We want to offer crop-spraying contractors and farm colleges a spraying drone, a multirotor, for steep vineyards and small plots where a tractor can't go. It should lift 4 kg of liquid and hover with that for 16 minutes. The tank must take 10 litres on the ground for mixing and rinsing, filled from a jug with nothing taken off first. Customers already stock standard 110 degree flat-fan tips, ISO size 03, so use those at 4 bar. It should empty the 4 litres within two minutes and cover a strip at least 3 m wide from 1 m above the crop. It works outdoors from -10 to 40 °C, gets wet with its own spray, and is washed down afterwards.

Take-off mass should stay under 16 kg. It travels in a small van, so packed up it must fit in 1.6 m by 0.7 m, 0.9 m high, with no tools needed to pack it. Crews fly to jobs, so no single battery may exceed 100 Wh. If it loses all power in the air it mustn't simply drop: 7 m/s at the ground is the most I'll accept. If the radio link goes, or it is falling, the spray has to stop by itself.

We'd build about 50 a year. We're a small metalworking shop with some printers. We can't work carbon laminate, and I'll pay for a handful of moulds, no more. Price it in the middle of the market: cost matters, but not ahead of safety. Motors, pump, valve and electronics units can be bought.

# The design

## What 4 kg of liquid asks for

The 16 kg limit less 4 kg of liquid leaves 12 kg. I budget 11.5 kg for the dry aircraft. Built in aluminium, the whole aircraft adds up to more, about 12.7 kg before leads, so I size everything for 16.7 kg.

- Hover: 16.7 × 9.81 / 6 = 27.3 N for each of six rotors.
- Hard landing at 3 g on four legs: 3 × 16.7 × 9.81 / 4 = 123 N a leg.
- Full tank, on the ground only: 100 N on four mounts.

## Layout

| Question | Choice | What loses, and why |
|---|---|---|
| Rotors | six of 533 mm | Four of that size carry 39 N each at 16 kg instead of 26 N, which takes 22% more induced power. |
| Packing | arms fold down | Swung 90° sideways, the side arms' motors stand 395 mm fore or aft of the centre. The van allows 350. |
| Energy | six packs of 99.9 Wh | 2 kW for 16 minutes is 533 Wh, so five packs under 100 Wh fall short. |
| Nozzles | two, on a boom under the frame | Nozzles under the motors need hoses through folding hinges. One central tip covers 2 × tan 55° = 2.9 m from 1 m up. |
| Plates and tubes | aluminium | Carbon is lighter, but we can't work it. |

The hubs stand on a 1,133 mm circle, which leaves 33 mm between neighbouring discs.

## Lift, torque and yaw

A propeller gives 27 N at 3,800 rpm and 51 N at 5,200. Six at the peak lift 6 × 51 / 9.81 = 31 kg, less 1% for their lean.

Hover takes about 2 kW with the pump running, or at most 333 W a motor. The motor's lasting 0.7 N m at 3,900 rpm (408 rad/s) is 286 W at the shaft. So loaded hover uses all of the lasting torque; only the 1.4 N m peak, good for seconds, is left for gusts. Two 688 bearings carry each rotor.

Each motor pod is rolled 3° on its arm, in alternate directions. The sideways thrust gives 27 × sin 3° × 0.567 m = 0.8 N m of yaw, about as much as the propeller's own drag torque.

## Arms that lift holds open

Each arm hinges at the bottom of a block between two decks 48 mm apart. Lift presses it against a stop above the hinge: at peak 51 N × 0.409 m = 21 N m, or about 0.6 kN at the 33 mm lever. The hand latch therefore carries no lift, only the arm's weight: three times that in the hard landing, and an unknown multiple when the canopy opens. The printed latch's strength for both is still to be worked out. Disc springs and fibre washers slow a dropped arm.

The arm tube is 28 × 0.8 mm. Where it leaves its root sleeve, the peak moment is 51 × 0.365 = 18.6 N m, and 18,600 / 452 mm³ = 41 MPa.

Front and rear arms fold 90° onto a pin. The side arms stop at 81.7° on foam sleeves on the landing frame. Blades fold back along the arms.

## Legs round a wide tank

The tank is 324 mm wide and hangs under the decks, so the legs splay 23.5° to a 620 mm track. A leg is an 18 × 0.8 mm tube. In the hard landing it bends at its bracket by 123 N × 0.169 m = 20.8 N m, or 20,800 / 178 mm³ = 117 MPa. The same landing on one skid doubles that to about 234 MPa, close to yield, so a leg may bend there. That stays open: a 1.5 mm wall would bring it down to about 140 MPa but adds weight. Or would the buyer rather change a bent leg? It comes out with one bolt and the clamp screws, once the skid is off.

## From jug to tip

The filler is a spout behind the airframe. Its bore clears the rear battery by 23 mm in plan. Marks show the litres that may fly. The tank takes 6 L more than that, and at 16.7 + 6 = 22.7 kg the rotors would still lift it. So a float switch hangs from the roof in the middle of the tank, where a slope hardly shifts the level. It opens 4 mm above the top mark, which is 0.3 L more, and the motors can't start.

Liquid passes a cock, a filter under the pump, the pump, and a valve that is shut without power. Two size 03 tips at 4 bar take 2 × 1.18 × √(4/3) = 2.7 L/min; the pump gives 2.8 at 4.2 bar. Each hose runs unbroken inside its boom half to a PVC elbow, so no aluminium is wetted.

## Coming down without power

A gas generator and piston throw a 3.6 m² canopy from a 60 mm canister. The bridle's four legs end on the arm blocks, so the canister takes no opening load. The trigger has its own cell. It holds all throttles low and cuts the spray kit's supply.

A fall from more than 2.5 m, but too low for the canopy to open, ends faster than 7 m/s. So the flight controller keeps to a route closed to people, at every height until drop tests show where the canopy opens.

## Pieces and processes

Fifty aircraft need 300 of anything that comes six to an aircraft, which justifies moulds for pods, battery bays and the two hands of blade. The tank has the fifth mould.

| Pieces | Material | Process | What it asks of the shape |
|---|---|---|---|
| Decks, tray, front panel | 6061-T6, 1.2 and 1.5 mm | laser | flat, no bends |
| Arms, legs, braces, boom | 6061-T6 tube | sawn; all but the braces drilled | straight, plain cross holes |
| Skids | 7075-T6 tube | sawn | straight |
| Root blocks, sleeves, leg brackets, yoke | 6061-T6 | milled | cutter radii in inside corners |
| Hub plates | 7075-T6 | milled | open pockets |
| Motor bases and bells | 6061-T6 | turned, drilled | round, few chuckings |
| Motor shafts | 303 stainless | turned | steps reached from the ends |
| Pods, blades | PA6-GF30 | injection moulded | draft on the pod; blades part at their edges |
| Battery bays | PC-ABS V0 | injection moulded | 0.6° draft, 1.6 mm walls |
| Tank | HDPE | rotationally moulded | 3 mm wall, large radii |
| Necks, tank mounts | HDPE | turned, spin-welded | round shoulders |
| Piston, outlet coupling | acetal | turned | coupling's flutes milled |
| Latches, tees, feet, clamps, covers | ASA | printed | layers laid along the load where it matters |
| Boom elbows | PVC | milled | bores from outside |

Bought: motor windings and magnets, bearings, batteries, flight electronics, arming plug and socket, level switch, pump, valve, filter, nozzles, canopy, ejector and stainless fasteners.

## Leads, assembly and service

The packs form three series pairs at 44.4 V, so hover draws 2,000 / 44.4 = 45 A. Each arm's leads make one 15 mm radius turn inboard of the hinge, about 94 mm of lead; folding draws 40 mm of it.

Arms and battery bays go on the bottom deck, then the top deck closes them. Latches, flight electronics, masts and canister follow. The landing frame is built with tank, pump and boom and bolted on whole. Propellers, batteries and the arming plug come last. The power board's fuses and plugs are reached through a hatch under the controller's tray. With the cock shut, the filter is cleaned under a full tank.

The crew pulls the arming plug, at the rear of the top deck, before it fills, folds, washes or changes batteries, and puts it back last, when the packs are switched on. Without it the power board holds all throttles low. Water could bridge bare contacts, so the plug is a cap with a magnet, and the contacts are sealed in the peg under it. Plug and level switch are read only before a start: neither can stop a motor in the air.

## Verdict on each target

- **4 kg payload:** met for lift, 31 kg at the peak against 16.7. Sustained hover has no torque margin; motor heat at 40 °C is to be tested. The leads' weight takes it past 0.7 N m.
- **16 minutes:** missed with these motors, as hover with the leads on asks more torque than they can keep up. Energy to be tested: it takes 533 of 599 Wh before the leads' weight.
- **10 L tank, jug filling:** access met; volume estimated at 10.2 L, to be tested.
- **Two minutes, 4 bar, stocked tips:** the nozzles take the ISO 03 tips; 4 / 2.7 = 1.5 minutes; pressure to be tested, as the pump has only 3% to spare.
- **3 m strip:** the fans reach 1.35 + 2.86 = 4.2 m from 1 m up; evenness in the rotors' wash to be tested.
- **Take-off under 16 kg:** missed. I expect at least 16.7 kg before leads. Until weight comes out, 3 L keeps it under the limit only if the leads and stronger motors add less than 0.3 kg.
- **Packed size:** met: 1.43 m over the nozzles, 0.58 m over the feet, 0.78 m high. Arms and blades fold by hand.
- **Batteries under 100 Wh:** met, 99.9 Wh.
- **7 m/s without power:** 6 × √(16.7/18) = 5.8 m/s from the canopy's rating; to be tested. Missed if power fails more than 7² / (2 × 9.81) = 2.5 m up, but too low for the canopy to open.
- **Spray stops by itself:** provided for by the switched supply and the valve; to be tested.
- **-10 to 40 °C, wet:** to be tested. Liquid must be drained before frost. Spray can enter the motors by six 12 mm vents in each bell, and the speed controllers by the grilles in the pod lids; the bearings are ordered as plain 688, without seals. Protection for windings, bearings and boards must be specified before release.
- **A handful of moulds:** met, with five. **50 a year, price:** not costed; parts, moulds and hours must be added up and compared with mid-market machines.

Other open points: nothing ties the folded blades to the arms, so they need straps. There is no wired stop button: one must be added, unless the buyer is content with stick and trigger. And if the level switch sticks, a tank filled past its top mark is caught only at lift-off, when the controller judges the weight from battery power; a second switch or a check before each filling has to be settled.

To do next. None of it is in the model that follows, and all of it holds up release:

1. Fit motors with more lasting torque; work out how much with the leads weighed.
2. Find the canopy's opening height by drop tests. Does the buyer accept a faster fall between 2.5 m and there?
3. Bring the dry aircraft to 16 − 4 = 12 kg, leads and new motors included. If that fails, will the buyer take less liquid or a higher limit?

design.py (build123d, millimetres) builds the pieces and their assembly, and ends with product, the parts list, where each made piece names the folder of its shop programs. Its other words: bodies: what moves as one, the first standing still; joins: how the copies of a body hold; joints: a tree, each at 0 in the pose drawn; stops: copies that meet at the end of a range; followers: pushed along until they touch; springs: their two ends; cables: drawn only; order: each copy with the way it comes from, and how far; show: about six seconds of the product at work; carries: the load of its use; yearly: how many are made in a year; spec: the ratings, loads, sizes and flows of such a product; drives: what moves each axis; tools: tool points with their payload; balances: it walks, flies, swims or balances. Part 1 of 5:

FILE: design.py
"""Agricultural spraying hexacopter: a folding airframe on a fixed landing frame with tank, pump and boom.

The nose, with the red pods, points to -y. Arms are counted anticlockwise from +x, battery bays lie between them.
"""

import functools
import math

from build123d import *


# ---------------------------------------------------------------- centre frame
ARMS = 6
SECTOR = 360 / ARMS
DECK_T, BOTTOM_T = 1.5, 1.2
DECK_BREAK = 0.3  # the three decks' outlines and openings are deburred by a chamfer on both faces
THIN_WALL = 0.8  # of arms, legs, braces, boom and canister
DECK_LOW = 466  # upper face of the bottom deck
DECK_HIGH = 514  # underside of the top deck
DECK_TOP = DECK_HIGH + DECK_T
DECK_UNDER = DECK_LOW - BOTTOM_T
DECK_FLAT = 150  # centre to the edge at a battery
DECK_LOBE = 155.5  # centre to the edge at an arm
DECK_WINDOW = (109, 44, 50)  # centre, length and width of the windows under the bays
DECK_PORT = (100, 24, 12)  # the leads of spray kit and level switch pass the bottom deck here
HATCH_D, TRAY, TRAY_SCREW_R = 112, (72, 119), 63  # the controller's tray bridges the hatch, under which lie the power board's plugs and fuses
GROMMET_HOLE, BRIDLE_PORT = 14, (127, 18)  # the parachute's bridle passes the top deck beside the side and the rear arms
GUIDE_ENDS, GUIDE_SCREW, GUIDE_T = (95, 131), (113, 11), 6.5  # the four screws of a lead guide, and its thickness
DECK_PIN_HOLES = ((137, 152), 16.5, 3)  # four round each latch: along the arm, to each side, and diameter
CLEAR_22, CLEAR_M25, CLEAR_M3, CLEAR_M4, CLEAR_M5, CLINCH_HOLE = 2.7, 2.9, 3.4, 4.5, 5.5, 4.2
WASHER_M3 = 0.5
PINCH_LUG = (-4, 9.5)  # of a slit clamp: from the screw's head to past its point
PILOT_29, PILOT_22 = 2.3, 1.8  # for thread-forming screws
DRAFT = 0.6  # of moulded walls
SLOPE = math.tan(math.radians(DRAFT))

BAY_Z = (DECK_LOW + DECK_HIGH) / 2
BAY_WALL, BAY_PLAY = 1.6, 0.4
BAY_FILLET = BAY_WALL / 2  # in the corners of the battery's room, and where ribs, bosses and the socket's housing meet a wall
BAY_START, BAY_MOUTH, BAY_END = 80, 151, 174
BAY_SCREW, BAY_RIB = (144, 34), 1.6
BATTERY_W, BATTERY_H, BATTERY_START, BATTERY_END = 72, 36, 75, 201
HEAD_W, HEAD_H, HEAD_SHIFT = 100, 40, 5
BATTERY_PANELS = ([(163, -28), (163, 29), (98, 29), (144, -28)], [(135, -28), (87, 29), (81, 29), (81, -28)])  # sunk in the case, with a slanting rib between them
SOCKET_Y, SOCKET_W, SOCKET_H, SOCKET_L, SOCKET_PLAY, SOCKET_CORNER = 43.7, 10.8, 22, 18, 0.25, 1
LATCH_BARB, POLE_Z, BLADE_REACH, BAY_GATE_X = 0.6, 6.2, 9, 140
CONTACTS, CONTACT_T, CONTACT_LEAD = ((POLE_Z, 5, 2.9), (0, 2, 1.7), (-POLE_Z, 5, 2.9)), 3, 0.8  # plus, data and minus: height, blade's width and lead's hole

POWER_BOARD_D, POWER_BOARD_T, POWER_POST_R, POWER_POST_H = 130, 2, 58, 8
ARM_PLUG_R, BATTERY_PLUG, SIGNAL_PLUG, DATA_PLUG = 60, (53, -16), (50, 18), (48, 28)  # radius, and angle from each arm
KIT_PLUG, CONTROL_PLUG, RADIO_PLUG, CUT_PLUG = (30, -17), (33, 0), (-33, 0), (33, 18)
START_PLUG, LEVEL_PLUG = (-33, 18), (26, -33)  # of the arming socket and the level switch
POWER_BOARD_Z = DECK_UNDER + POWER_POST_H
COVER_R, COVER_TOP_R, COVER_SKIRT, COVER_H, COVER_WALL, COVER_SCREW_R = 72, 38, 22, 47, 1.6, 63
PAD, IMU_Y = (30, 24, 3), 37
GNSS_Y, GNSS_CASE = 100, (40, 32, 14)  # the receiver of the two rear antennas
ARMING_Y, ARMING_FLANGE, ARMING_PEG = 132, (26, 3), (14, 15)  # the arming socket: diameter and top of its flange and its peg

# ---------------------------------------------------------------- arms
ROOT_R, ROOT_Z = 170, 498  # where the arm's axis passes the hinge
DIHEDRAL, CANT = 8, 3  # the arms rise outward; each pod is rolled on its tube to help the yaw
MOTOR_X = 406.5  # along the arm: puts the hubs on the 1,133 wheelbase
ARM_D, ARM_WALL, TUBE_START, POD_NECK = 28, THIN_WALL, 1, 53
BOND = 0.1  # play of a bonded tube in its socket
SLEEVE_D, SLEEVE_FLAT, SLEEVE_START, SLEEVE_END, SLEEVE_WAY = 34, 16.6, -11, 41, 22
SLEEVE_SCREW_X = (10, 28)
LUG_W, LUG_R, PIVOT_D = 11, 6, 5
# Two nested disc springs press the fork on two fibre washers with 550 N: 1.3 N m of friction, so that an arm which is let go comes to rest before its stop
HINGE_WASHER, DISC_SPRING = (5.2, 10, 0.5), (5.2, 10, 1.06)  # bore, outside, and height as fitted
PIVOT_X, PIVOT_Z = -2, -25  # in the arm's own frame
CATCH_X, CATCH_D = -5, 4
CUTTER_R = 5.2  # inside corners of milled outlines
BLOCK_W, BLOCK_BACK, BLOCK_FRONT, BLOCK_SLOT, BLOCK_ARCH, BLOCK_EYE = 25, 134.5, 154, 12.1, 503, 5.6
BLOCK_SCREW = (138.7, 9.3)
BLOCK_WINDOW = (146, 481, 10)
DOWEL_D, DOWEL_L, DOWEL_R = 3, 8, 147  # spring pins take the shear between a root block and the decks: two below, and one above between the screws
FOLD_PIN, TOE_R = (10, PIVOT_Z - LUG_R - 1.3), 5.2  # a folded arm's keel lies with a notch on a pin in the fork's toes; in the arm's own frame
ARM_FOLD, SIDE_ARM_FOLD = 90, 81.7  # a side arm's hinge allows as much, but its pod comes to rest on the bumper on the landing frame's brace
ANCHOR, THIMBLE_D, THIMBLE_W, THIMBLE_GROOVE = (141, 494), 14, 6, 9  # a bridle leg's spliced eye lies round a thimble that is screwed to a root block
LATCH_R, LATCH_W, LATCH_HUB, LATCH_H, LATCH_NOSE, LATCH_TAIL, LATCH_FLARE = 148, 13, 15, 15, 22.5, 13, 19
# A coil spring presses the latch with 22 N on two balls, which click into its sole when it is shut and when it is open
LATCH_SEAT, LATCH_SHOULDER, DETENT_R, DETENT_BALL = 3.5, 12, 5.1, 2.5
LATCH_COIL, LATCH_WIRE, LATCH_FITTED, LATCH_FREE = 7, 0.9, LATCH_SHOULDER - DECK_T - LATCH_SEAT, 9.6
ANTENNA_X, TIE_X = 168, 37

POD_D, POD_TOP, POD_LOW, POD_WALL, POD_FLOOR = 73, 10, -12, 2.5, 3
POD_CLAMP, POD_CLAMP_D, POD_LUG_W, POD_LUG_LOW, POD_SLIT = 85, 34, 8.4, -25.5, 1.6
POD_SCREWS = [(-80.5, -21), (-72.5, -21)]
CANT_PIN_X, CANT_PIN_D, CANT_PIN_L = -63, 3, 32  # a spring pin through pod and tube sets the cant and keeps it
ESC_D, ESC_T, ESC_Z, ESC_SCREW_R, ESC_SCREW_ANGLES = 66, 1.6, 1.5, 28.5, (90, 210, 330)
ESC_SUPPLY_PAD, ESC_SIGNAL_PLUG = (27.5, 4.4), (17, -10.4)  # on the board, where +x is toward the arm
ESC_OPENING, ESC_TERMINALS, TERMINAL_H = (-20.5, 8), [(-19.4, 8.6 * n) for n in (2, 1, -1)], 3  # the phase leads pass the board, and their ring lugs go on M3 terminals on the lid's side
LID_T, LID_SEAT = 1.6, -4.7
LAMP_W, LAMP_H = 9, 12
MOTOR_SCREW_R, PHASE_HOLE = 16, (19, 8)

# 6010 outrunner, heights above the arm's axis
BASE_D, BASE_FLANGE, BASE_SHOULDER_D, BASE_TUBE_D, BASE_LIP_D = 48, 14.5, 24, 19.95, 14
STATOR_D, STATOR_Z, STATOR_H, STATOR_SLOTS, MAGNETS, AIR_GAP = 60, 21, 10, 24, 28, 0.5
BEARING_BORE, BEARING_D, BEARING_W, BEARING_SPLIT, SPACER_L = 8, 16, 5, 10.6, 10
BELL_D, BELL_BORE, BELL_LOW, BELL_ROOF, BELL_TOP, BELL_CROWN_D, BELL_EDGE = 68, 66, 16, 35, 40, 53, 37
BELL_BREAK = 0.3  # chamfer on the skirt's rim, where a hand takes the bell
BELL_VENT_R, BELL_VENT_D, BELL_VENT_ANGLES = 19.5, 12, (45, 90, 135, 225, 270, 315)
SHAFT_END, SHAFT_D, SHAFT_SEAT_D, SHAFT_COLLAR_D, SHAFT_COLLAR_Z = 7.8, 7.98, 8.04, 10.4, 30.1
BEARING_SEAT_D = 15.99  # the bearings are pressed in by their outer rings; the shaft slides through them, with retaining compound
CLIP_Z, CLIP_GROOVE_D, CLIP_GROOVE_W = 9.2, 6, 0.8
CLIP_GROOVE = (CLIP_Z - 0.05, CLIP_Z - 0.05 + CLIP_GROOVE_W)

PROP_R, BLADE_PIVOT, BLADE_EYE_D, BLADE_ROOT_T, BLADE_LAND = 266.5, 18, 16, 4.5, 0.8
BUSH_D, BUSH_BORE, BLADE_BORE = 5.9, 4.2, 6
THRUST_WASHER_T, BLADE_WAVE, WAVE_PRESS = 1.6, 0.8, 0.25  # the wave washer's fitted height, and how much higher it is free
BLADE_Z = BELL_TOP + THRUST_WASHER_T + BLADE_ROOT_T / 2
HUB_Z, HUB_T, HUB_H, HUB_W, HUB_SINK_D = BLADE_Z + BLADE_ROOT_T / 2 + BLADE_WAVE, 2.5, 6, 15, 7.6  # HUB_T is what stays under the sunk screw heads
HUB_DRAIN = 4  # a channel from end to end, so that nothing stands round the heads
# radius, leading edge, trailing edge, blade angle (178 mm of pitch), thickness, rise
BLADE_ROWS = [(22.5, 6.2, -6.2, 0, 4.3, 0), (32, 8, -9, 5, 4.3, 0.1), (45, 11, -15, 14, 4.2, 1.1), (62, 16, -24, 21, 3.7, 2.1), (80, 18, -28, 19.5, 3.4, 2.1),
              (110, 17, -25, 14.5, 3, 2.1), (150, 15.5, -20.5, 10.7, 2.6, 2.2), (200, 12.5, -16, 8.1, 2.1, 2.8), (245, 9.5, -12, 6.6, 1.7, 3.4), (PROP_R, 5, -10, 6.1, 1.4, 3.8)]
# A propeller lifts 27 N at 3,800 rpm and 51 N at 5,200; the rise lets a blade's pull balance its lift at the neck.
BLADE_CAMBER = 0.035  # of the chord
ROTOR_POSE = (84, 82, 104, 88, 92, 85)

# ---------------------------------------------------------------- upper deck, masts, canister
UPPER_Z, UPPER_LEFT, UPPER_RIGHT, UPPER_FRONT, UPPER_BACK = 581, -116, 126, -100, -30
UPPER_PORT, UPPER_SLOT = (80, -84), (20, 10)
STRUT_FOOT_X, STRUT_T, STRUT_L, STRUT_FOOT_SCREWS = 110, 9, 56, (-90, -50)
MAST_D, MAST_EYE, MAST_LEAN, MAST_PIVOT_Z, MAST_TAIL, MAST_CHAMFER = 8, 3.1, 4.5, 11, 4, 0.8
REAR_PIVOT_Z = 25  # a rear mast folds over its arm's open latch
MAST_SHOULDER, MAST_NOSE_D, MAST_NOSE_H = 6.5, 11.6, 3  # the foot's seat for the locking collar, above the pivot
LOCK_D, LOCK_L, LOCK_BORE, LOCK_SKIRT, LOCK_PITCH, LOCK_TURNS = 14, 10, 11.8, 3.3, 1.25, 4
MAST_THREAD = MAST_SHOULDER + LOCK_L + LOCK_TURNS * LOCK_PITCH  # M8 up to here
MAST_FOOT_W, MAST_SOLE, MAST_FOOT_SCREW = 14, 5, (-11, 11)
FRONT_MAST = (110, -80)
FRONT_MAST_L, REAR_MAST_L, MAST_TIES = 92.5, 124.5, (78, 94)  # from the pivot
STRUT_TOP_X = FRONT_MAST[0] + MAST_FOOT_SCREW[0]
PUCK_D, PUCK_H, PUCK_SHIFT, GUARD_D, DISC_D = 60, 15, 32, 82, 60
TRIGGER_AT = (82, -47)
CAN_Y, CAN_D, CAN_WALL, CAN_TOP = -112, 60, THIN_WALL, 772
CAN_FLOOR, CAN_SOCKET_H, CAN_SCREW_R = 9, 50, 24
CAN_Z = DECK_TOP + CAN_FLOOR
EJECTOR_BASE, EJECTOR_D, EJECTOR_H = 10, 36, 36  # the gas generator stands inside the piston's skirt
PISTON_H, PISTON_PLAY, PISTON_CROWN, PISTON_SKIRT, PISTON_WALL = 34, 0.3, 3, 23, 1.6
PISTON_RING, PISTON_GLAND, PISTON_GROOVE_W, PISTON_LAND = (54, 2.5), 2, 3.15, 4  # the O-ring is squeezed by a fifth, and fills 78% of its groove
WEEP_D, WEEP_Z = 2, CAN_Z + EJECTOR_BASE + PISTON_H - 1.5  # drains the canopy's room, just above the O-ring
CAP_H, CAP_CROWN, CAP_LIP, CAP_SKIRT, CAP_ROOT, CAP_CATCH, CAP_HOLE = 8, 1.6, 4, 22, 3.6, 18, 4
BRIDLE_D, HOOD_W, HOOD_Y, HOOD_DROP, SEAL_T = 6, 12, 40, 9, 8  # the four legs in their sleeve leave the cap downward, under a hood at the back
CAN_PLUG_Z, CAN_PLUG_ANGLE, COLLAR_Z, BAND_Z = 588, 235, 663, 674

# ---------------------------------------------------------------- landing frame
LEG_D, LEG_WALL, LEG_SPLAY = 18, THIN_WALL, 23.5
LEG_TOP_X, LEG_TOP_Z = 138, 412  # the leg's cross screw
LEG_Y = BLOCK_SCREW[0] * math.sin(math.radians(SECTOR))
HANGER_X = BLOCK_SCREW[0] * math.cos(math.radians(SECTOR))
LEG_SOCKET = (-8, 22)  # along the leg from its cross screw
BRACKET_T, BRACKET_IN, BRACKET_OUT, BRACKET_TOP = 22, 99, 158, 438
BRACKET_CHEEK, BRACKET_WEB, BRACKET_POCKET = 2, 11.5, (110, 17, 12)  # it is hollowed beside the leg, and under the cross tube (x, diameter, depth)
CROSS_Z, CROSS_END, CROSS_WALL = 423, 118, 1.5
CRUSH_HOLE = 7  # for the sleeve that takes a hanger bolt's squeeze
CRUSH_D = CRUSH_HOLE - BOND
HANGER_W, HANGER_H, HANGER_WALL, HANGER_L, HANGER_LEAD = 23, 50, 2, 26, 1
CRUSH_L = HANGER_W - 2 * HANGER_WALL - 0.1  # the tube is 1 narrower than the channel, and only the sleeve is squeezed
SKID_D, SKID_WALL, SKID_Z, SKID_END = 10, 1.5, 16.5, 284
FOOT = (22, 30, 33)
BRACE_D, BRACE_WALL, BRACE_Z, SIDE_BAR_Z, BRACE_SEAT = 14, THIN_WALL, 132, 212, 12
BUMPER_D, BUMPER_L = 32, 40  # a folded side arm rests on this, short of where its antenna would meet the tank
LEG_END_GAP = 7  # from the leg's lower end to the skid's axis

# ---------------------------------------------------------------- spray kit
TANK_W, TANK_L, TANK_CORNER, TANK_WALL = 324, 292, 96, 3
TANK_TOP, TANK_EDGE, TANK_WAIST, TANK_BOTTOM = 398, 22, 335, 238
DISH_END = 77  # degrees round the dished bottom, where its flat begins
NECK_D, NECK_PITCH, NECK_L, NECK_BORE, NECK_HOLE = 50, 2, 17.5, 36, 42
SPOUT_D, SPOUT_END, SPOUT_TILT, SPOUT_SLOPE, SPOUT_BEND, SPOUT_EDGE = 64, (235, 422), 20, 80, 60, 6  # the filler stands behind the airframe: y and z of its seat, angles from upright; its crown rises from the roof, so that the air gets out
LEVELS = (279.5, 296, 310, 322.5)  # a mark for each litre, up to the load that it may fly with
SWITCH_HOLE, SWITCH_RISE = 24, 4  # the level switch's hole in the middle of the roof, and how far above the top mark it opens
TANK_SCREW, CLIP_W = (92, 100), 14
MOUNT_D, MOUNT_FLANGE, MOUNT_HUB, MOUNT_H, MOUNT_HOLE = 20, 3, 15, 11, 10
INSERT_D, INSERT_L = 6, 8
COUPLING_D, COUPLING_TOP, COUPLING_END, GASKET_T = 82, 232, 207, 1.7
FLUTES, FLUTE_D, FLUTE_DEPTH = 8, 20, 5
HOSE_D, HOSE_BORE, HOSE_GRIP, PORT_D = 8, 6, 17, 14  # a push-in port takes 17 of hose
COCK_Z, COCK_BODY, COCK_PLUG, COCK_DROP = 188, 18, 12, 27
FILTER_Z, FILTER_D, FILTER_PORT, FILTER_FACE, FILTER_END, SCREEN_D = 100, 30, 30, 14, 58, 17  # under the pump, behind the tee
PUMP_Y, PUMP_Z, PUMP_D, PUMP_HEAD, PUMP_PORT, SADDLE_X = 92, 170, 38, 41, 28, -24
VALVE_Y, VALVE_Z, VALVE_INLET_X, COIL_D, TEE_Z = -42, 175, 22, 25, 108
BOOM_D, BOOM_WALL, BOOM_Y, BOOM_Z, NOZZLE_X = 18, THIN_WALL, 48, 150, 674
YOKE_T, YOKE_IN, YOKE_OUT, YOKE_LOW, YOKE_BAR, HOSE_WAY = 24, 62, 83, -15, 6, 16
BOOM_SEAT = 18  # depth of the boom in yoke and elbow
ELBOW_IN, ELBOW_HALF, ELBOW_DROP, ELBOW_SCREW_X = 31, 12, 28, -22
G18, G14 = (9.728, 0.907, 8.8), (13.157, 1.337, 11.8)  # ISO 228 pipe threads: major diameter, pitch, tap drill
PANEL_W, PANEL_LOW, PANEL_HIGH, PANEL_SHOULDER = 194, 412, 461, (67, 453)  # its shoulders pass under the root blocks' toes
PANEL_Y = -LEG_Y - HANGER_W / 2
BOX_X, BOX_Z, BOX_W, BOX_H, BOX_D, BOX_WALL = -19, 440, 90, 42, 32, 2
BOX_SCREW, SPRAY_BOARD, SPRAY_BOARD_SCREW, SPRAY_BOARD_SEAT = (34, 10), (58, 35), (25.5, 14), 23
BOX_SINK, BOX_CAP = 5.5, (6, 2)  # the box's screws go in from the front, under flush caps
RECEIVER_X, KIT_COUPLER = 50, (87, 417, 30)  # the coupler's x, height and length

UP = (Align.CENTER, Align.CENTER, Align.MIN)
SIDES = (1, -1)


def sin(degrees):
    return math.sin(math.radians(degrees))


def cos(degrees):
    return math.cos(math.radians(degrees))


def polar(radius, degrees):
    return radius * cos(degrees), radius * sin(degrees)


def turned(point, degrees):
    return point[0] * cos(degrees) - point[1] * sin(degrees), point[0] * sin(degrees) + point[1] * cos(degrees)


def on_arm(x, z):
    """A point of the arm's side view as radius and height."""
    r, h = turned((x, z), DIHEDRAL)
    return ROOT_R + r, ROOT_Z + h


def on_leg(x, z):
    """A point of the leg's front view, taken from its cross screw, as x and height."""
    u, h = turned((x, z), LEG_SPLAY)
    return LEG_TOP_X + u, LEG_TOP_Z + h


def down_leg(height):
    """How far along the leg a height lies from the cross screw."""
    return (height - LEG_TOP_Z) / cos(LEG_SPLAY)


HINGE = on_arm(PIVOT_X, PIVOT_Z)
TOE = [u + v for u, v in zip(HINGE, turned((FOLD_PIN[0] - PIVOT_X, FOLD_PIN[1] - PIVOT_Z), DIHEDRAL - ARM_FOLD))]
SKID_X = on_leg(0, down_leg(SKID_Z))[0]
BRACE_X = on_leg(0, down_leg(BRACE_Z))[0]
TUBE_END = MOTOR_X - POD_NECK
TANK_FLAT = TANK_WAIST - (TANK_WAIST - TANK_BOTTOM) * sin(DISH_END)
OUTLET_Z = TANK_FLAT - NECK_L
REAR_MAST = [v - u for v, u in zip(turned((GUIDE_SCREW[0], -GUIDE_SCREW[1]), SECTOR), MAST_FOOT_SCREW[::-1])]  # its foot shares a screw with the lead guide under it


def outline(corners):
    """A face through corners (x, y) or (x, y, radius)."""
    face = Face(Wire.make_polygon([c[:2] for c in corners]))
    for c in corners:
        if len(c) > 2:
            face = face.fillet_2d(c[2], [face.vertices().sort_by_distance((c[0], c[1], 0))[0]])
    return face if face.normal_at().Z > 0 else -face


def facing(point, way):
    """A place whose z axis points that way."""
    return Location(Plane(point, z_dir=way))


def bore(point, way, d, depth):
    """A flat-bottomed hole from a point along a direction."""
    with Locations(facing(point, way)):
        Cylinder(d / 2, depth, align=UP, mode=Mode.SUBTRACT)


def boss(point, way, d, length):
    with Locations(facing(point, way)):
        Cylinder(d / 2, length, align=UP)


def slab(x, y, z, mode=Mode.ADD):
    """A box between two values of each coordinate."""
    with Locations((sum(x) / 2, sum(y) / 2, sum(z) / 2)):
        Box(abs(x[1] - x[0]), abs(y[1] - y[0]), abs(z[1] - z[0]), mode=mode)


def tapped(point, way, d, pitch, depth):
    """A blind thread, with the tap drill three pitches deeper."""
    bore(point, way, d, depth)
    drilled(point, way, d - pitch, depth + 3 * pitch)


def drilled(point, way, d, depth):
    """A blind hole that ends in a carbide drill's point."""
    bore(point, way, d, depth)
    with Locations(facing(Vector(point) + Vector(way) * depth, way)):
        Cone(d / 2, 0, d / 2 * math.tan(math.radians(20)), align=UP, mode=Mode.SUBTRACT)


def lead_in(point, way, d, size=0.4):
    """The chamfer at a hole's mouth."""
    with Locations(facing(point, way)):
        Cone(d / 2 + size, d / 2, size, align=UP, mode=Mode.SUBTRACT)


def spun(profile, mode=Mode.ADD):
    """Revolves a profile of (radius, z) about z."""
    revolve(Plane.XZ * outline(profile), Axis.Z, mode=mode)


def across(face, width, mode=Mode.ADD):
    """Extrudes a side view of (x, z) to both sides of y = 0."""
    extrude(Plane.XZ * face, width / 2, both=True, mode=mode)


def tube(d, wall, start, end, holes=()):
    """A sawn tube along z, with cross holes (z, diameter) along y."""
    with BuildPart() as part:
        boss((0, 0, start), (0, 0, 1), d, end - start)
        bore((0, 0, start), (0, 0, 1), d - 2 * wall, end - start)
        for z, hole in holes:
            bore((0, -d, z), (0, 1, 0), hole, 2 * d)
    return part.part


# ================================================================ centre frame
BLOCK_SCREWS = [turned((BLOCK_SCREW[0], s * BLOCK_SCREW[1]), SECTOR * k) for k in range(ARMS) for s in SIDES]
BAY_SCREWS = [turned((BAY_SCREW[0], s * BAY_SCREW[1]), SECTOR * (k + 0.5)) for k in range(ARMS) for s in SIDES]
BOTTOM_DOWELS = [turned((DOWEL_R, s * BLOCK_SCREW[1]), SECTOR * k) for k in range(ARMS) for s in SIDES]
TOP_DOWELS = [polar(BLOCK_SCREW[0], SECTOR * k) for k in range(ARMS)]
POWER_POSTS = [polar(POWER_POST_R, SECTOR * (k + 0.5)) for k in range(ARMS)]
COVER_SCREWS = [(s * COVER_SCREW_R, 0) for s in SIDES]
CAN_SCREWS = [(x, CAN_Y + y) for x, y in (polar(CAN_SCREW_R, a) for a in (90, 210, 330))]
BRIDLE_ANCHORS = ((0, -1), (3, 1), (1, -1), (2, 1))  # right and left, at the side and behind: the arm, and the side of its root block
BRIDLE_PORTS = [turned((BRIDLE_PORT[0], s * BRIDLE_PORT[1]), SECTOR * k) for k, s in BRIDLE_ANCHORS]
STRUT_SCREWS = [(s * STRUT_FOOT_X, y) for s in SIDES for y in STRUT_FOOT_SCREWS]
FRONT_FOOT_SCREWS = [(s * STRUT_TOP_X, FRONT_MAST[1] + t * MAST_FOOT_SCREW[1]) for s in SIDES for t in SIDES]
REAR_FOOT_SCREWS = [(s * REAR_MAST[0] + t * MAST_FOOT_SCREW[1], REAR_MAST[1] + MAST_FOOT_SCREW[0]) for s in SIDES for t in SIDES]
TRAY_SCREWS = [polar(TRAY_SCREW_R, SECTOR * k) for k in (1, 2, 4, 5)]
GUIDE_PAIR = [(GUIDE_SCREW[0], s * GUIDE_SCREW[1]) for s in SIDES]
GUIDE_SCREWS = [turned(p, SECTOR * k) for k in range(ARMS) for p in [(x, 0) for x in GUIDE_ENDS] + GUIDE_PAIR * (k not in (1, 2))]  # the rear masts' feet cover the other four


def deck_outline():
    half = (DECK_FLAT - DECK_LOBE * cos(SECTOR / 2)) / sin(SECTOR / 2)
    return outline([(*turned((DECK_LOBE, s * half), SECTOR * k), 10) for k in range(ARMS) for s in (-1, 1)])


def make_bottom_deck():
    with BuildPart() as deck:
        with BuildSketch():
            add(deck_outline())
            with PolarLocations(DECK_WINDOW[0], ARMS, SECTOR / 2):
                RectangleRounded(*DECK_WINDOW[1:], 10, mode=Mode.SUBTRACT)
            with PolarLocations(DECK_PORT[0], 1, -SECTOR):
                SlotOverall(*DECK_PORT[1:], mode=Mode.SUBTRACT)
            with Locations(BLOCK_SCREWS):
                Circle(CLEAR_M3 / 2, mode=Mode.SUBTRACT)
            with Locations(BAY_SCREWS):
                Circle(CLEAR_22 / 2, mode=Mode.SUBTRACT)
            with Locations(BOTTOM_DOWELS):
                Circle(DOWEL_D / 2, mode=Mode.SUBTRACT)
            with Locations(POWER_POSTS):
                Circle(CLINCH_HOLE / 2, mode=Mode.SUBTRACT)
        extrude(amount=BOTTOM_T)
    return deck.part


def make_top_deck():
    with BuildPart() as deck:
        with BuildSketch():
            add(deck_outline())
            Circle(HATCH_D / 2, mode=Mode.SUBTRACT)
            with Locations(BLOCK_SCREWS + CAN_SCREWS + STRUT_SCREWS + GUIDE_SCREWS + REAR_FOOT_SCREWS):
                Circle(CLEAR_M3 / 2, mode=Mode.SUBTRACT)
            with Locations(BAY_SCREWS):
                Circle(CLEAR_22 / 2, mode=Mode.SUBTRACT)
            with Locations(TOP_DOWELS):
                Circle(DOWEL_D / 2, mode=Mode.SUBTRACT)
            with PolarLocations(0, ARMS):
                with Locations([(x, s * DECK_PIN_HOLES[1]) for x in DECK_PIN_HOLES[0] for s in SIDES]):
                    Circle(DECK_PIN_HOLES[2] / 2, mode=Mode.SUBTRACT)
            with Locations(BRIDLE_PORTS):
                Circle(GROMMET_HOLE / 2, mode=Mode.SUBTRACT)
            with Locations(COVER_SCREWS + TRAY_SCREWS):
                Circle(CLINCH_HOLE / 2, mode=Mode.SUBTRACT)
            with PolarLocations(LATCH_R, ARMS):
                Circle(CLEAR_M4 / 2, mode=Mode.SUBTRACT)
                with GridLocations(0, 2 * DETENT_R, 1, 2):
                    Circle((DETENT_BALL + 0.1) / 2, mode=Mode.SUBTRACT)
        extrude(amount=DECK_T)
    return deck.part


def make_controller_tray():
    with BuildPart() as tray:
        with BuildSketch():
            RectangleRounded(*TRAY, 6)
            with Locations(TRAY_SCREWS):
                Circle(CLEAR_M3 / 2, mode=Mode.SUBTRACT)
        extrude(amount=DECK_T)
    return tray.part


def make_lead_guide():
    """Hangs under the top deck; its cheeks keep the loop of an arm's leads upright and off the battery's leads."""
    (inner, outer), (x, y) = GUIDE_ENDS, GUIDE_SCREW
    foot_x, foot_y = turned(REAR_FOOT_SCREWS[1], -SECTOR)
    side = [(outer + 3, 3, 2), (x + 2, y + 4, 3), (foot_x - 3, y + 1, 3), (inner - 3.5, 3, 2)]
    with BuildPart() as guide:
        extrude(outline(side + [(u, -v, r) for u, v, r in reversed(side)]), -GUIDE_T)
        for s in SIDES:
            slab((x - 8, x + 8), (s * 8.2, s * 9.8), (-GUIDE_T - 10, -GUIDE_T))
        for u, v in [(inner, 0), (outer, 0), *GUIDE_PAIR, (foot_x, foot_y), (foot_x, -foot_y)]:
            bore((u, v, 0), (0, 0, -1), PILOT_29, GUIDE_T)
    return guide.part


BAY_IN = (BATTERY_W / 2 + BAY_PLAY, BATTERY_H / 2 + BAY_PLAY)
BAY_OUT = (BAY_IN[0] + BAY_WALL, BAY_IN[1] + BAY_WALL)
BAY_WIDE = SOCKET_Y + SOCKET_W / 2 + SOCKET_PLAY + BAY_WALL  # outer wall beside the socket
BAY_RIM = 6


def bay_room(wall=0):
    """The tapered room for a battery, or with a wall, the tube round it."""
    with BuildPart() as room:
        with BuildSketch(Plane.YZ.offset(BAY_END)):
            w, h = BAY_IN[0] + wall, BAY_IN[1] + wall
            side = [(w - h * SLOPE, -h, 2), (w, 0), (w - h * SLOPE, h, 2)] if wall else [(w, -h), (w, h)]
            add(outline(side + [(-c[0], *c[1:]) for c in reversed(side)]))
        extrude(amount=BAY_START - BAY_END, taper=DRAFT)
        if not wall:
            fillet(room.edges().sort_by(SortBy.LENGTH)[-4:], BAY_FILLET)
    return room.part


def socket_room():
    """The pocket for the blade socket, and the way for its leads."""
    with BuildPart() as room:
        for height, depth in ((SOCKET_H, SOCKET_L), (16, SOCKET_L + 2 * BAY_WALL)):
            with BuildSketch(Plane.YZ.offset(BAY_END)):
                with Locations((SOCKET_Y, 0)):
                    RectangleRounded(SOCKET_W + 2 * SOCKET_PLAY, height + 2 * SOCKET_PLAY, SOCKET_CORNER)
            extrude(amount=-depth, taper=DRAFT)
    return room.part


def make_battery_bay():
    half, root = (DECK_HIGH - DECK_LOW) / 2, BAY_IN[1] - 1

    def rising(x, y, low, high):
        extrude(Plane.XY.offset(low) * outline([(x[0], y[0]), (x[1], y[0]), (x[1], y[1]), (x[0], y[1])]), high - low, taper=DRAFT)

    with BuildPart() as bay:
        rising((BAY_END - SOCKET_L - BAY_WALL, BAY_END + 1), (BAY_IN[0], BAY_WIDE), 0, SOCKET_H / 2 + SOCKET_PLAY + BAY_WALL)
        fillet(bay.edges().group_by(Axis.Z)[-1].sort_by(Axis.Y)[-1], BAY_FILLET + BAY_WALL)
        for n in range(5):  # the grid of ribs on the mouth, with a plain field in its middle
            x = BAY_MOUTH + n * (BAY_END - BAY_MOUTH - BAY_RIB - 1) / 4
            for y in ((-BAY_SCREW[1], -11), (11, BAY_SCREW[1])) if n in (1, 2) else ((-BAY_SCREW[1], BAY_SCREW[1]),):
                rising((x, x + BAY_RIB), y, root, half)
        rising((BAY_MOUTH + 0.8, BAY_MOUTH + 11.2), (24, 27), root, half)  # its raised pad
        for y, start in ((-BAY_SCREW[1], BAY_START + 2), (-11, BAY_MOUTH + 0.5), (11, BAY_MOUTH + 0.5), (BAY_SCREW[1], BAY_START + 2)):  # the long ones lie on the decks
            rising((start, BAY_END + 1), (y - BAY_RIB / 2, y + BAY_RIB / 2), root, half)
        with Locations([(BAY_SCREW[0], s * BAY_SCREW[1], root) for s in SIDES]):
            Cone(2.6, 2.5, half - root, align=UP)
        add(bay_room(BAY_WALL))
        slab((BAY_START - 1, BAY_END), (-60, 60), (0, half + 1), Mode.INTERSECT)
        fillet([edge for edge in bay.edges() if 0.1 < edge.center().Z < half - 0.1 and edge.is_interior], BAY_FILLET)
        for y in ((BAY_WIDE - 1, BAY_WIDE + LATCH_BARB), (-BAY_OUT[0] - LATCH_BARB, -BAY_IN[0])):  # ledges for the battery's latches
            rising((BAY_END - BAY_RIM, BAY_END + 1), y, 0, 10)
        rising((BAY_GATE_X - 2, BAY_GATE_X + 2), (-BAY_OUT[0] - LATCH_BARB, -BAY_IN[0]), 0, 2)  # pad for the gate
        mirror(about=Plane.XY)
        slab((BAY_END, BAY_END + 2), (-60, 60), (-half, half), Mode.SUBTRACT)
        add([bay_room(), socket_room()], mode=Mode.SUBTRACT)
        extrude(outline([(88, -27, 8), (136, -27, 8), (136, 27, 8), (88, 27, 8)]), half, both=True, mode=Mode.SUBTRACT)
        for s in SIDES:
            bore((BAY_SCREW[0], s * BAY_SCREW[1], -half), (0, 0, 1), PILOT_22, 2 * half)
    return bay.part


def make_battery():
    with BuildPart() as pack:
        with BuildSketch(Plane.YZ.offset(BAY_END)):
            with Locations((HEAD_SHIFT, 0)):
                RectangleRounded(HEAD_W, HEAD_H, 3)
        extrude(amount=BATTERY_END - BAY_END)
        chamfer(pack.faces().sort_by(Axis.X)[-1].edges(), 1.5)
        with BuildSketch(Plane.YZ.offset(BAY_END)):
            RectangleRounded(BATTERY_W, BATTERY_H, 3)
        extrude(amount=BATTERY_START - BAY_END, taper=DRAFT)
        with BuildSketch(Plane((0, 0, BATTERY_H / 2 - BAY_END * SLOPE), x_dir=(1, 0, SLOPE), z_dir=(-SLOPE, 0, 1))):
            add([outline([(*corner, 2) for corner in panel]) for panel in BATTERY_PANELS])
        extrude(amount=0.6, both=True, mode=Mode.SUBTRACT)
        for z, width, _ in CONTACTS:  # the blades, with tapered tips
            with BuildSketch(Plane.YZ.offset(BAY_END)):
                with Locations((SOCKET_Y, z)):
                    Rectangle(CONTACT_T, width)
            extrude(amount=-BLADE_REACH)
        chamfer([edge for edge in pack.edges() if abs(edge.center().X - BAY_END + BLADE_REACH) < 0.01], 0.5)
        for s, wall in ((1, BAY_WIDE), (-1, -BAY_OUT[0])):  # two sprung latches, pressed in at the head's sides
            hook = [(0, 0.7), (-BAY_RIM - 0.1, 0.7), (-BAY_RIM - 0.1, 0.1), (-BAY_RIM - 1.5, 0.1), (-BAY_RIM - 5, 1.2), (-BAY_RIM - 5, 1.9), (0, 1.9)]
            extrude(outline([(BAY_END + x, wall + s * y) for x, y in hook]), 6, both=True)
            for n in range(4):
                x, y = BAY_END + 6 + 4 * n, HEAD_SHIFT + s * HEAD_W / 2
                slab((x, x + 2), (y - 0.8, y + 0.8), (-9, 9), Mode.SUBTRACT)
        with BuildSketch(Plane.YZ.offset(BATTERY_END)):  # power button and four charge lamps
            with Locations((HEAD_SHIFT + 22, 0)):
                Circle(10)
                Circle(8, mode=Mode.SUBTRACT)
            with Locations([(HEAD_SHIFT - 26 + 9 * n, 0) for n in range(4)]):
                Rectangle(3, 11)
        extrude(amount=-0.8, mode=Mode.SUBTRACT)
    return pack.part


def make_battery_socket():
    with BuildPart() as socket:
        slab((BAY_END - SOCKET_L, BAY_END), (SOCKET_Y - SOCKET_W / 2, SOCKET_Y + SOCKET_W / 2), (-SOCKET_H / 2, SOCKET_H / 2))
        fillet(socket.edges().filter_by(Axis.X), SOCKET_CORNER)
        for z, width, lead in CONTACTS:
            for flare, depth, taper in ((0, BLADE_REACH + 0.5, 0), (CONTACT_LEAD, 2 * CONTACT_LEAD, 30)):  # the slot, and its funnel
                with BuildSketch(Plane.YZ.offset(BAY_END)):
                    with Locations((SOCKET_Y, z)):
                        Rectangle(CONTACT_T + 2 * flare, width + 0.6 + 2 * flare)
                extrude(amount=-depth, taper=taper, mode=Mode.SUBTRACT)
            bore((BAY_END, SOCKET_Y, z), (-1, 0, 0), lead, SOCKET_L)
    return socket.part


def make_power_board():
    with BuildPart() as board:
        with BuildSketch():
            Circle(POWER_BOARD_D / 2)
            with Locations(POWER_POSTS):
                Circle(1.6, mode=Mode.SUBTRACT)
        extrude(amount=POWER_BOARD_T)
    return board.part


def module(length, width, height, corner=3):
    """A cased electronic unit, standing on z = 0."""
    with BuildPart() as case:
        with BuildSketch():
            RectangleRounded(length, width, corner)
        extrude(amount=height)
        chamfer(case.faces().sort_by(Axis.Z)[-1].edges(), 1)
    return case.part


def make_flight_controller():
    with BuildPart() as case:
        add(module(64, 42, 19.5, 4))
        slab((0, 33), (-22, 22), (16.5, 20), Mode.SUBTRACT)
    return case.part


def make_damping_pad():
    with BuildPart() as pad:
        with BuildSketch():
            RectangleRounded(*PAD[:2], 3)
        extrude(amount=PAD[2])
    return pad.part


def make_arming_socket():
    """A peg with sealed reed contacts inside, which water can't bridge"""
    (d, low), (peg, top) = ARMING_FLANGE, ARMING_PEG
    r = peg / 2
    with BuildPart() as socket:
        spun([(0, 0), (d / 2, 0), (d / 2, low), (r, low), (r, 8), (r - 0.5, 8.5), (r - 0.5, 9.5), (r, 10), (r, top - 0.5), (r - 0.5, top), (0, top)])
    return socket.part


def make_arming_plug():
    """A cap with a magnet in its crown; its ridge snaps into the peg's groove"""
    r, low, top = ARMING_PEG[0] / 2 + 0.1, ARMING_FLANGE[1], ARMING_PEG[1]
    with BuildPart() as plug:
        spun([(r, low), (11, low), (11, top + 5, 2), (0, top + 5), (0, top + 0.1), (r, top + 0.1), (r, 9.7), (r - 0.4, 9.3), (r - 0.4, 8.7), (r, 8.3)])
    return plug.part


COVER_NOTCHES = [(s * 24, t) for s in SIDES for t in SIDES]


def make_top_cover():
    def shape(inset):
        rim = (COVER_R - inset / cos(30), COVER_TOP_R - 0.4 * inset / cos(30))
        rows = [(0, rim[0]), (COVER_SKIRT - 0.4 * inset, rim[0]), (COVER_H - inset, rim[1])]
        return [Plane.XY.offset(z) * outline([(*polar(r, SECTOR * k), 6 - inset) for k in range(6)]) for z, r in rows]

    with BuildPart() as cover:
        loft(shape(0), ruled=True)
        loft(shape(COVER_WALL), ruled=True, mode=Mode.SUBTRACT)
        for x, y in COVER_SCREWS:
            boss((x, y, 0), (0, 0, 1), 13, COVER_SKIRT)
            boss((x, y, 0), (0, 0, 1), 9.6, COVER_H)
        loft(shape(0), ruled=True, mode=Mode.INTERSECT)
        for x, y in COVER_SCREWS:
            bore((x, y, 3), (0, 0, 1), 6.4, COVER_H)
            bore((x, y, 0), (0, 0, 1), CLEAR_M3, 3)
        for x, t in COVER_NOTCHES:  # antenna leads come in here
            slab((x - 5, x + 5), (t * 55, t * 70), (0, 6), Mode.SUBTRACT)
    return cover.part


# ================================================================ arm hinge
def block_outline():
    """Side view of the root block: a column with the arm's stop at its top, a foot that carries the pivot, and beyond the deck's edge a toe for the fold stop."""
    nose, rise = HINGE[0] + BLOCK_EYE, math.tan(math.radians(DIHEDRAL))
    instep = lambda r: HINGE[1] + BLOCK_EYE / cos(DIHEDRAL) + (r - HINGE[0]) * rise
    stop, back, low = on_arm(SLEEVE_START, 8), TOE[0] - TOE_R, TOE[1] - TOE_R
    toe = [(back, DECK_LOW, CUTTER_R), (back, low, 5), (TOE[0] + 3.5, low, 5), (nose, DECK_LOW + 2, 5)]
    return outline([(BLOCK_BACK, DECK_LOW), *toe, (nose, instep(nose), 5), (BLOCK_FRONT, instep(BLOCK_FRONT), CUTTER_R), (BLOCK_FRONT, stop[1] - 5, CUTTER_R), stop,
                    (stop[0] - (DECK_HIGH - stop[1]) * rise, DECK_HIGH), (BLOCK_BACK, DECK_HIGH)])


BLOCK_THREAD, FOLD_PIN_L, FOLD_PIN_SLIP = 8, 24, 5.1


def make_root_block():
    with BuildPart() as block:
        across(block_outline(), BLOCK_W)
        slab((BLOCK_BACK, HINGE[0] + BLOCK_EYE), (-BLOCK_SLOT / 2, BLOCK_SLOT / 2), (TOE[1] - TOE_R, BLOCK_ARCH), Mode.SUBTRACT)
        bore((BLOCK_WINDOW[0], -BLOCK_W / 2, BLOCK_WINDOW[1]), (0, 1, 0), BLOCK_WINDOW[2], BLOCK_W)
        bore((HINGE[0], -BLOCK_W / 2, HINGE[1]), (0, 1, 0), PIVOT_D, BLOCK_W)
        bore((TOE[0], 0, TOE[1]), (0, -1, 0), PIVOT_D, BLOCK_W / 2)
        bore((TOE[0], 0, TOE[1]), (0, 1, 0), FOLD_PIN_SLIP, BLOCK_W / 2)  # this cheek stays free to press on the friction washers
        lead_in((TOE[0], -BLOCK_W / 2, TOE[1]), (0, 1, 0), PIVOT_D, 0.3)
        bore((ANCHOR[0], -BLOCK_W / 2, ANCHOR[1]), (0, 1, 0), 5, BLOCK_W)
        drilled((BLOCK_SCREW[0], 0, DECK_HIGH), (0, 0, -1), DOWEL_D, DOWEL_L)
        for s in SIDES:
            lead_in((HINGE[0], s * BLOCK_W / 2, HINGE[1]), (0, -s, 0), PIVOT_D, 0.3)
            drilled((DOWEL_R, s * BLOCK_SCREW[1], DECK_LOW), (0, 0, 1), DOWEL_D, DOWEL_L - 0.5)
            tapped((BLOCK_SCREW[0], s * BLOCK_SCREW[1], DECK_LOW), (0, 0, 1), 3, 0.5, BLOCK_THREAD)
            tapped((BLOCK_SCREW[0], s * BLOCK_SCREW[1], DECK_HIGH), (0, 0, -1), 3, 0.5, BLOCK_THREAD)
        bore((LATCH_R, 0, DECK_HIGH), (0, 0, -1), 3, DECK_HIGH - BLOCK_ARCH)
    return block.part


def sleeve_section():
    """End view of the root sleeve as (y, z): the barrel with three flats, and the keel that becomes the lug."""
    with BuildSketch() as section:
        Circle(SLEEVE_D / 2)
        with Locations((0, SLEEVE_FLAT)):
            Rectangle(2 * SLEEVE_FLAT, 2 * SLEEVE_D, align=(Align.CENTER, Align.MAX), mode=Mode.INTERSECT)
        Rectangle(LUG_W, LUG_R - PIVOT_Z, align=(Align.CENTER, Align.MAX))
        fillet([v for v in section.vertices() if abs(abs(v.X) - LUG_W / 2) < 0.01 and -SLEEVE_D / 2 < v.Y < 0], CUTTER_R)
    return section.sketch.face()


KEEL_TOP = -19.5  # where the keel's sides become flat


def keel_outline():
    """Side view of what stays of the sleeve: the lug round the pivot, and a web that runs out along the barrel."""
    back = PIVOT_X - LUG_R
    return outline([(SLEEVE_START, SLEEVE_D), (SLEEVE_START, KEEL_TOP), (back, PIVOT_Z - LUG_R, LUG_R), (12, PIVOT_Z - LUG_R, 10), (SLEEVE_END, KEEL_TOP), (SLEEVE_END, SLEEVE_D)])


def make_root_sleeve():
    with BuildPart() as sleeve:
        extrude(Plane.YZ.offset(SLEEVE_START) * sleeve_section(), SLEEVE_END - SLEEVE_START, dir=(1, 0, 0))
        across(keel_outline(), 2 * SLEEVE_D, Mode.INTERSECT)
        bore((SLEEVE_END, 0, 0), (-1, 0, 0), ARM_D + BOND, SLEEVE_END - TUBE_START)
        lead_in((SLEEVE_END, 0, 0), (-1, 0, 0), ARM_D + BOND)
        bore((SLEEVE_START, 0, 0), (1, 0, 0), SLEEVE_WAY, TUBE_START - SLEEVE_START)
        bore((PIVOT_X, -LUG_W / 2, PIVOT_Z), (0, 1, 0), PIVOT_D, LUG_W)
        bore((FOLD_PIN[0], -LUG_W / 2, FOLD_PIN[1]), (0, 1, 0), PIVOT_D, LUG_W)
        bore((CATCH_X, 0, SLEEVE_FLAT), (0, 0, -1), CATCH_D, SLEEVE_FLAT)
        for x in SLEEVE_SCREW_X:
            bore((x, -SLEEVE_D, 0), (0, 1, 0), 2.5, 2 * SLEEVE_D)
    return sleeve.part


def cant_way(hand):
    """The direction of the pod's pin, in the arm's own frame."""
    return 0, cos(CANT), hand * sin(CANT)


def arm_tube(hand):
    with BuildPart() as arm:
        boss((TUBE_START, 0, 0), (1, 0, 0), ARM_D, TUBE_END - TUBE_START)
        bore((TUBE_START, 0, 0), (1, 0, 0), ARM_D - 2 * ARM_WALL, TUBE_END - TUBE_START)
        for x in SLEEVE_SCREW_X:
            bore((x, -ARM_D, 0), (0, 1, 0), CLEAR_M25, 2 * ARM_D)
        bore(Vector(MOTOR_X + CANT_PIN_X, 0, 0) - Vector(cant_way(hand)) * ARM_D, cant_way(hand), CANT_PIN_D, 2 * ARM_D)
    return arm.part


def make_arm_tube_ccw():
    return arm_tube(1)


def make_arm_tube_cw():
    return arm_tube(-1)


DETENT_LIFT = DETENT_BALL - DECK_T  # the balls lie on the root block, in holes of the deck


def make_arm_latch():
    """A turn latch: the hook under its nose swings round the sleeve's catch pin."""
    pin = lambda z: on_arm(CATCH_X, 0)[0] - (DECK_TOP + z - on_arm(CATCH_X, 0)[1]) * math.tan(math.radians(DIHEDRAL)) - LATCH_R
    hook, grip = CATCH_D / 2 + 0.25, 9
    with BuildPart() as latch:
        side = [(-LATCH_W / 2, LATCH_W / 2, 6.4), (12, LATCH_W / 2, 10), (LATCH_NOSE, LATCH_FLARE / 2, 3)]
        extrude(outline(side + [(x, -y, r) for x, y, r in reversed(side)]), 7.5)
        across(outline([(-5, 3.5), (LATCH_NOSE, 3.5), (LATCH_NOSE, LATCH_H, 1), (-LATCH_TAIL, LATCH_H, 1), (-LATCH_TAIL, 11.5)]), grip)
        boss((0, 0, 0), (0, 0, 1), LATCH_HUB, 7)
        boss((0, 0, 0), (0, 0, 1), LATCH_W - 0.6, LATCH_H)
        for x in (-10, 7.5, 10.5, 13.5, 16.5, 19.5):  # grooves for the fingers
            for s in SIDES:
                bore((x, s * (grip / 2 + 0.4), 8), (0, 0, 1), 1.8, LATCH_H)
        for x in ((-11.8, -7.2), (7, 13), (14.5, 20.5)):
            slab(x, (-2.6, 2.6), (11.5 if x[0] > 0 else 13, LATCH_H), Mode.SUBTRACT)
        with BuildPart(mode=Mode.SUBTRACT):
            spun([(pin(0) - hook - 1, 0), (pin(0) + hook, 0), (pin(5.4) + hook, 5.4), (pin(0) - hook - 1, 5.4)])
            slab((0, 30), (-30, CATCH_D / 2 + 0.05), (0, 6), Mode.INTERSECT)
        bore((0, 0, 0), (0, 0, 1), 4.2, LATCH_H)
        bore((0, 0, LATCH_SEAT), (0, 0, 1), LATCH_COIL + 0.8, LATCH_H)
        seat = DETENT_LIFT + (math.sqrt(2) - 1) * DETENT_BALL / 2
        with PolarLocations(DETENT_R, 4):
            Cone(seat, 0, seat, align=UP, mode=Mode.SUBTRACT)
    return latch.part


def make_antenna_clip():
    with BuildPart() as clip:
        boss((-8, 0, 0), (1, 0, 0), ARM_D + 3.6, 16)
        slab((-8, 8), (-8, 8), (-24, -10))
        bore((-8, 0, 0), (1, 0, 0), ARM_D + 2 * BOND, 16)
        bore((0, 0, -24), (0, 0, 1), 10 + 2 * BOND, 8)
        bore((-8, 0, -18.5), (1, 0, 0), 3, 8)  # for the coaxial lead
    return clip.part


def make_stub_antenna():
    with BuildPart() as antenna:
        spun([(0, -16), (5, -16), (5, -24), (8.5, -24), (8, -92, 2), (0, -92)])
    return antenna.part

def make_cable_tie():
    low = keel_outline().intersect(Edge.make_line((TIE_X - 2, -40), (TIE_X - 2, 0))).edges()[0].bounding_box().min.Y
    with BuildPart() as tie:
        with BuildSketch(Plane.YZ.offset(-2)) as loop:
            with BuildLine():
                start = polar(SLEEVE_D / 2, -20)
                ThreePointArc(start, (0, SLEEVE_D / 2), (-start[0], start[1]))
                Polyline((-start[0], start[1]), (-10.5, low), (10.5, low), start)
            inner = make_face(mode=Mode.PRIVATE)
            add(offset(inner, 1, mode=Mode.PRIVATE))
            with Locations((0, low - 2.5)):
                Rectangle(6, 4)
            add(inner, mode=Mode.SUBTRACT)
        extrude(amount=4)
    return tie.part


# ================================================================ pod and motor
ESC_SCREWS = [polar(ESC_SCREW_R, a) for a in ESC_SCREW_ANGLES]
MOTOR_SCREWS = [polar(MOTOR_SCREW_R, 45 + 90 * n) for n in range(4)]
POD_BORE = POD_D - 2 * POD_WALL
LAMP_Z = (-LAMP_H / 2 - 1, LAMP_H / 2 - 1)


def pod_cup():
    """The room for the speed controller."""
    depth = POD_TOP - POD_LOW - POD_FLOOR
    with BuildPart() as cup:
        spun([(0, POD_LOW), (POD_BORE / 2, POD_LOW), (POD_BORE / 2 - depth * SLOPE, POD_TOP - POD_FLOOR, 0.5), (0, POD_TOP - POD_FLOOR)])
    return cup.part


def pod_way():
    """The tube's socket, and the way for the leads from there to the cup."""
    with BuildPart() as way:
        boss((-POD_CLAMP, 0, 0), (1, 0, 0), ARM_D + BOND, POD_CLAMP - POD_NECK)
        with Locations(facing((-POD_CLAMP, 0, 0), (1, 0, 0))):
            Cone((ARM_D + BOND) / 2 + 0.6, (ARM_D + BOND) / 2, 0.6, align=UP)
        with Locations(facing((-POD_NECK, 0, 0), (1, 0, 0))):
            Cone(12.6, 5.5, 10, align=UP)
        with BuildSketch(Plane.YZ.offset(-POD_NECK)):
            RectangleRounded(22.4, 13, 3)
        extrude(amount=POD_NECK / 2, taper=DRAFT)
    return way.part


def lamp_opening():
    with BuildPart() as opening:
        slab((POD_BORE / 2 - 2, POD_D), (-LAMP_W / 2 - BOND, LAMP_W / 2 + BOND), (LAMP_Z[0] - BOND, LAMP_Z[1] + BOND))
    return opening.part


def pod_moulding():
    """The pod before its clamp is drilled."""
    rim, ear = POD_D / 2 - POD_TOP * SLOPE, (POD_LUG_LOW - POD_SCREWS[0][1] - 3) * SLOPE
    with BuildPart() as pod:
        across(outline([(-POD_CLAMP, -10), (-POD_CLAMP, POD_LUG_LOW, 2), (-68, POD_LUG_LOW, 10), (-POD_NECK - 1, -10)]), 2 * POD_LUG_W)
        ears = [(POD_LUG_W / 2 + ear, POD_LUG_LOW), (POD_LUG_W / 2 + ear - POD_LUG_LOW * SLOPE, 0)]
        extrude(Plane.YZ * outline(ears + [(-y, z) for y, z in reversed(ears)]), POD_CLAMP, both=True, mode=Mode.INTERSECT)
        boss((-POD_CLAMP, 0, 0), (1, 0, 0), POD_CLAMP_D, POD_CLAMP - POD_NECK)
        with BuildSketch(Plane.YZ.offset(-POD_NECK)):
            Circle(POD_CLAMP_D / 2)
        with BuildSketch(Plane.YZ.offset(10 - POD_NECK)):
            Ellipse(13, 8.5)
        loft()
        with BuildSketch() as plan:
            Circle(POD_D / 2 - 0.5)
            Rectangle(POD_NECK + 1, 27, align=(Align.MAX, Align.CENTER))
            fillet([v for v in plan.vertices() if -POD_D / 2 < v.X < 0 and abs(abs(v.Y) - 13.5) < 0.01], 10)
        extrude(amount=POD_TOP - 1, both=True, taper=DRAFT)
        spun([(0, POD_LOW), (POD_D / 2 + POD_LOW * SLOPE, POD_LOW, 1), (POD_D / 2, 0), (rim, POD_TOP, 1.5), (0, POD_TOP)])
        add([pod_way(), pod_cup(), lamp_opening()], mode=Mode.SUBTRACT)
        slit = [(POD_SLIT / 2, -10), (POD_SLIT / 2 - (POD_LUG_LOW + 10) * SLOPE, POD_LUG_LOW)]
        extrude(Plane.YZ.offset(-POD_NECK - 3) * outline(slit + [(-y, z) for y, z in reversed(slit)]), POD_CLAMP, dir=(-1, 0, 0), mode=Mode.SUBTRACT)
        for x, y in ESC_SCREWS:
            with Locations((x, y, ESC_Z + ESC_T)):
                Cone(2.4, 2.5, POD_TOP - 1 - ESC_Z - ESC_T, align=UP)
            bore((x, y, 0), (0, 0, 1), PILOT_22, POD_TOP - 1.1)
        for x, y in MOTOR_SCREWS:
            bore((x, y, 0), (0, 0, 1), CLEAR_M3, POD_TOP)
        bore((0, 0, 0), (0, 0, 1), BASE_LIP_D, POD_TOP)  # its rim keeps the lower bearing in
        bore((PHASE_HOLE[0], 0, 0), (0, 0, 1), PHASE_HOLE[1], POD_TOP)
    return pod.part


def make_pod():
    with BuildPart() as pod:
        add(pod_moulding())
        for x, z in POD_SCREWS:
            bore((x, -POD_LUG_W, z), (0, 1, 0), CLEAR_M3, 2 * POD_LUG_W)
        bore((CANT_PIN_X, -POD_CLAMP_D, 0), (0, 1, 0), CANT_PIN_D, 2 * POD_CLAMP_D)
    return pod.part


def make_lamp_window():
    with BuildPart() as window:
        spun([(POD_BORE / 2, LAMP_Z[0]), (POD_D / 2, LAMP_Z[0]), (POD_D / 2, LAMP_Z[1]), (POD_BORE / 2, LAMP_Z[1])])
        slab((0, POD_D), (-LAMP_W / 2, LAMP_W / 2), (-POD_TOP, POD_TOP), Mode.INTERSECT)
    return window.part


def make_pod_lid():
    with BuildPart() as lid:
        with BuildSketch(Plane.XY.offset(POD_LOW)):
            for r in (23, 18.5, 14, 9.5):  # the grille: four rings of slots between six spokes
                Circle(r)
                Circle(r - 2.2, mode=Mode.SUBTRACT)
            with PolarLocations(0, 3, 30, 180):
                Rectangle(50, 2.4, mode=Mode.SUBTRACT)
        slots = extrude(amount=LID_T, mode=Mode.PRIVATE)
        boss((0, 0, POD_LOW), (0, 0, 1), POD_BORE - 0.5, LID_T)
        add(slots, mode=Mode.SUBTRACT)
        for x, y in ESC_SCREWS:
            boss((x, y, POD_LOW), (0, 0, 1), 7, ESC_Z - POD_LOW)
            bore((x, y, POD_LOW), (0, 0, 1), 4.6, LID_SEAT - POD_LOW)
            bore((x, y, POD_LOW), (0, 0, 1), 2.6, 2 * POD_TOP)
    return lid.part


def make_speed_controller():
    with BuildPart() as board:
        with BuildSketch():
            Circle(ESC_D / 2)
            with Locations(ESC_SCREWS):
                Circle(1.35, mode=Mode.SUBTRACT)
            with Locations([(ESC_SUPPLY_PAD[0], s * ESC_SUPPLY_PAD[1]) for s in SIDES]):  # the leads are soldered in these
                Circle(3 / 2, mode=Mode.SUBTRACT)
            with Locations((ESC_OPENING[0], 0)):
                Circle(ESC_OPENING[1] / 2, mode=Mode.SUBTRACT)
            with Locations(ESC_TERMINALS):
                Circle(4.3 / 2, mode=Mode.SUBTRACT)
        extrude(amount=ESC_T)
    return board.part


BASE_TOP = STATOR_Z + STATOR_H
BASE_SEAT = POD_TOP + 2 * BEARING_W + SPACER_L  # both bearings and their spacer go in from below


def make_motor_base():
    with BuildPart() as base:
        spun([(BEARING_SEAT_D / 2 + 0.3, POD_TOP), (BASE_D / 2, POD_TOP), (BASE_D / 2, BASE_FLANGE), (BASE_SHOULDER_D / 2, BASE_FLANGE), (BASE_SHOULDER_D / 2, STATOR_Z),
              (BASE_TUBE_D / 2, STATOR_Z), (BASE_TUBE_D / 2, BASE_TOP - 0.4), (BASE_TUBE_D / 2 - 0.4, BASE_TOP), (BASE_LIP_D / 2, BASE_TOP), (BASE_LIP_D / 2, BASE_SEAT),
              (BEARING_SEAT_D / 2, BASE_SEAT), (BEARING_SEAT_D / 2, POD_TOP + 0.3)])
        for x, y in MOTOR_SCREWS:
            bore((x, y, POD_TOP), (0, 0, 1), 3, BASE_FLANGE - POD_TOP)
        bore((PHASE_HOLE[0], 0, POD_TOP), (0, 0, 1), PHASE_HOLE[1], BASE_FLANGE - POD_TOP)
    return base.part


def ring(bore_d, outer_d, height):
    with BuildPart() as part:
        Cylinder(outer_d / 2, height, align=UP)
        Hole(bore_d / 2)
    return part.part
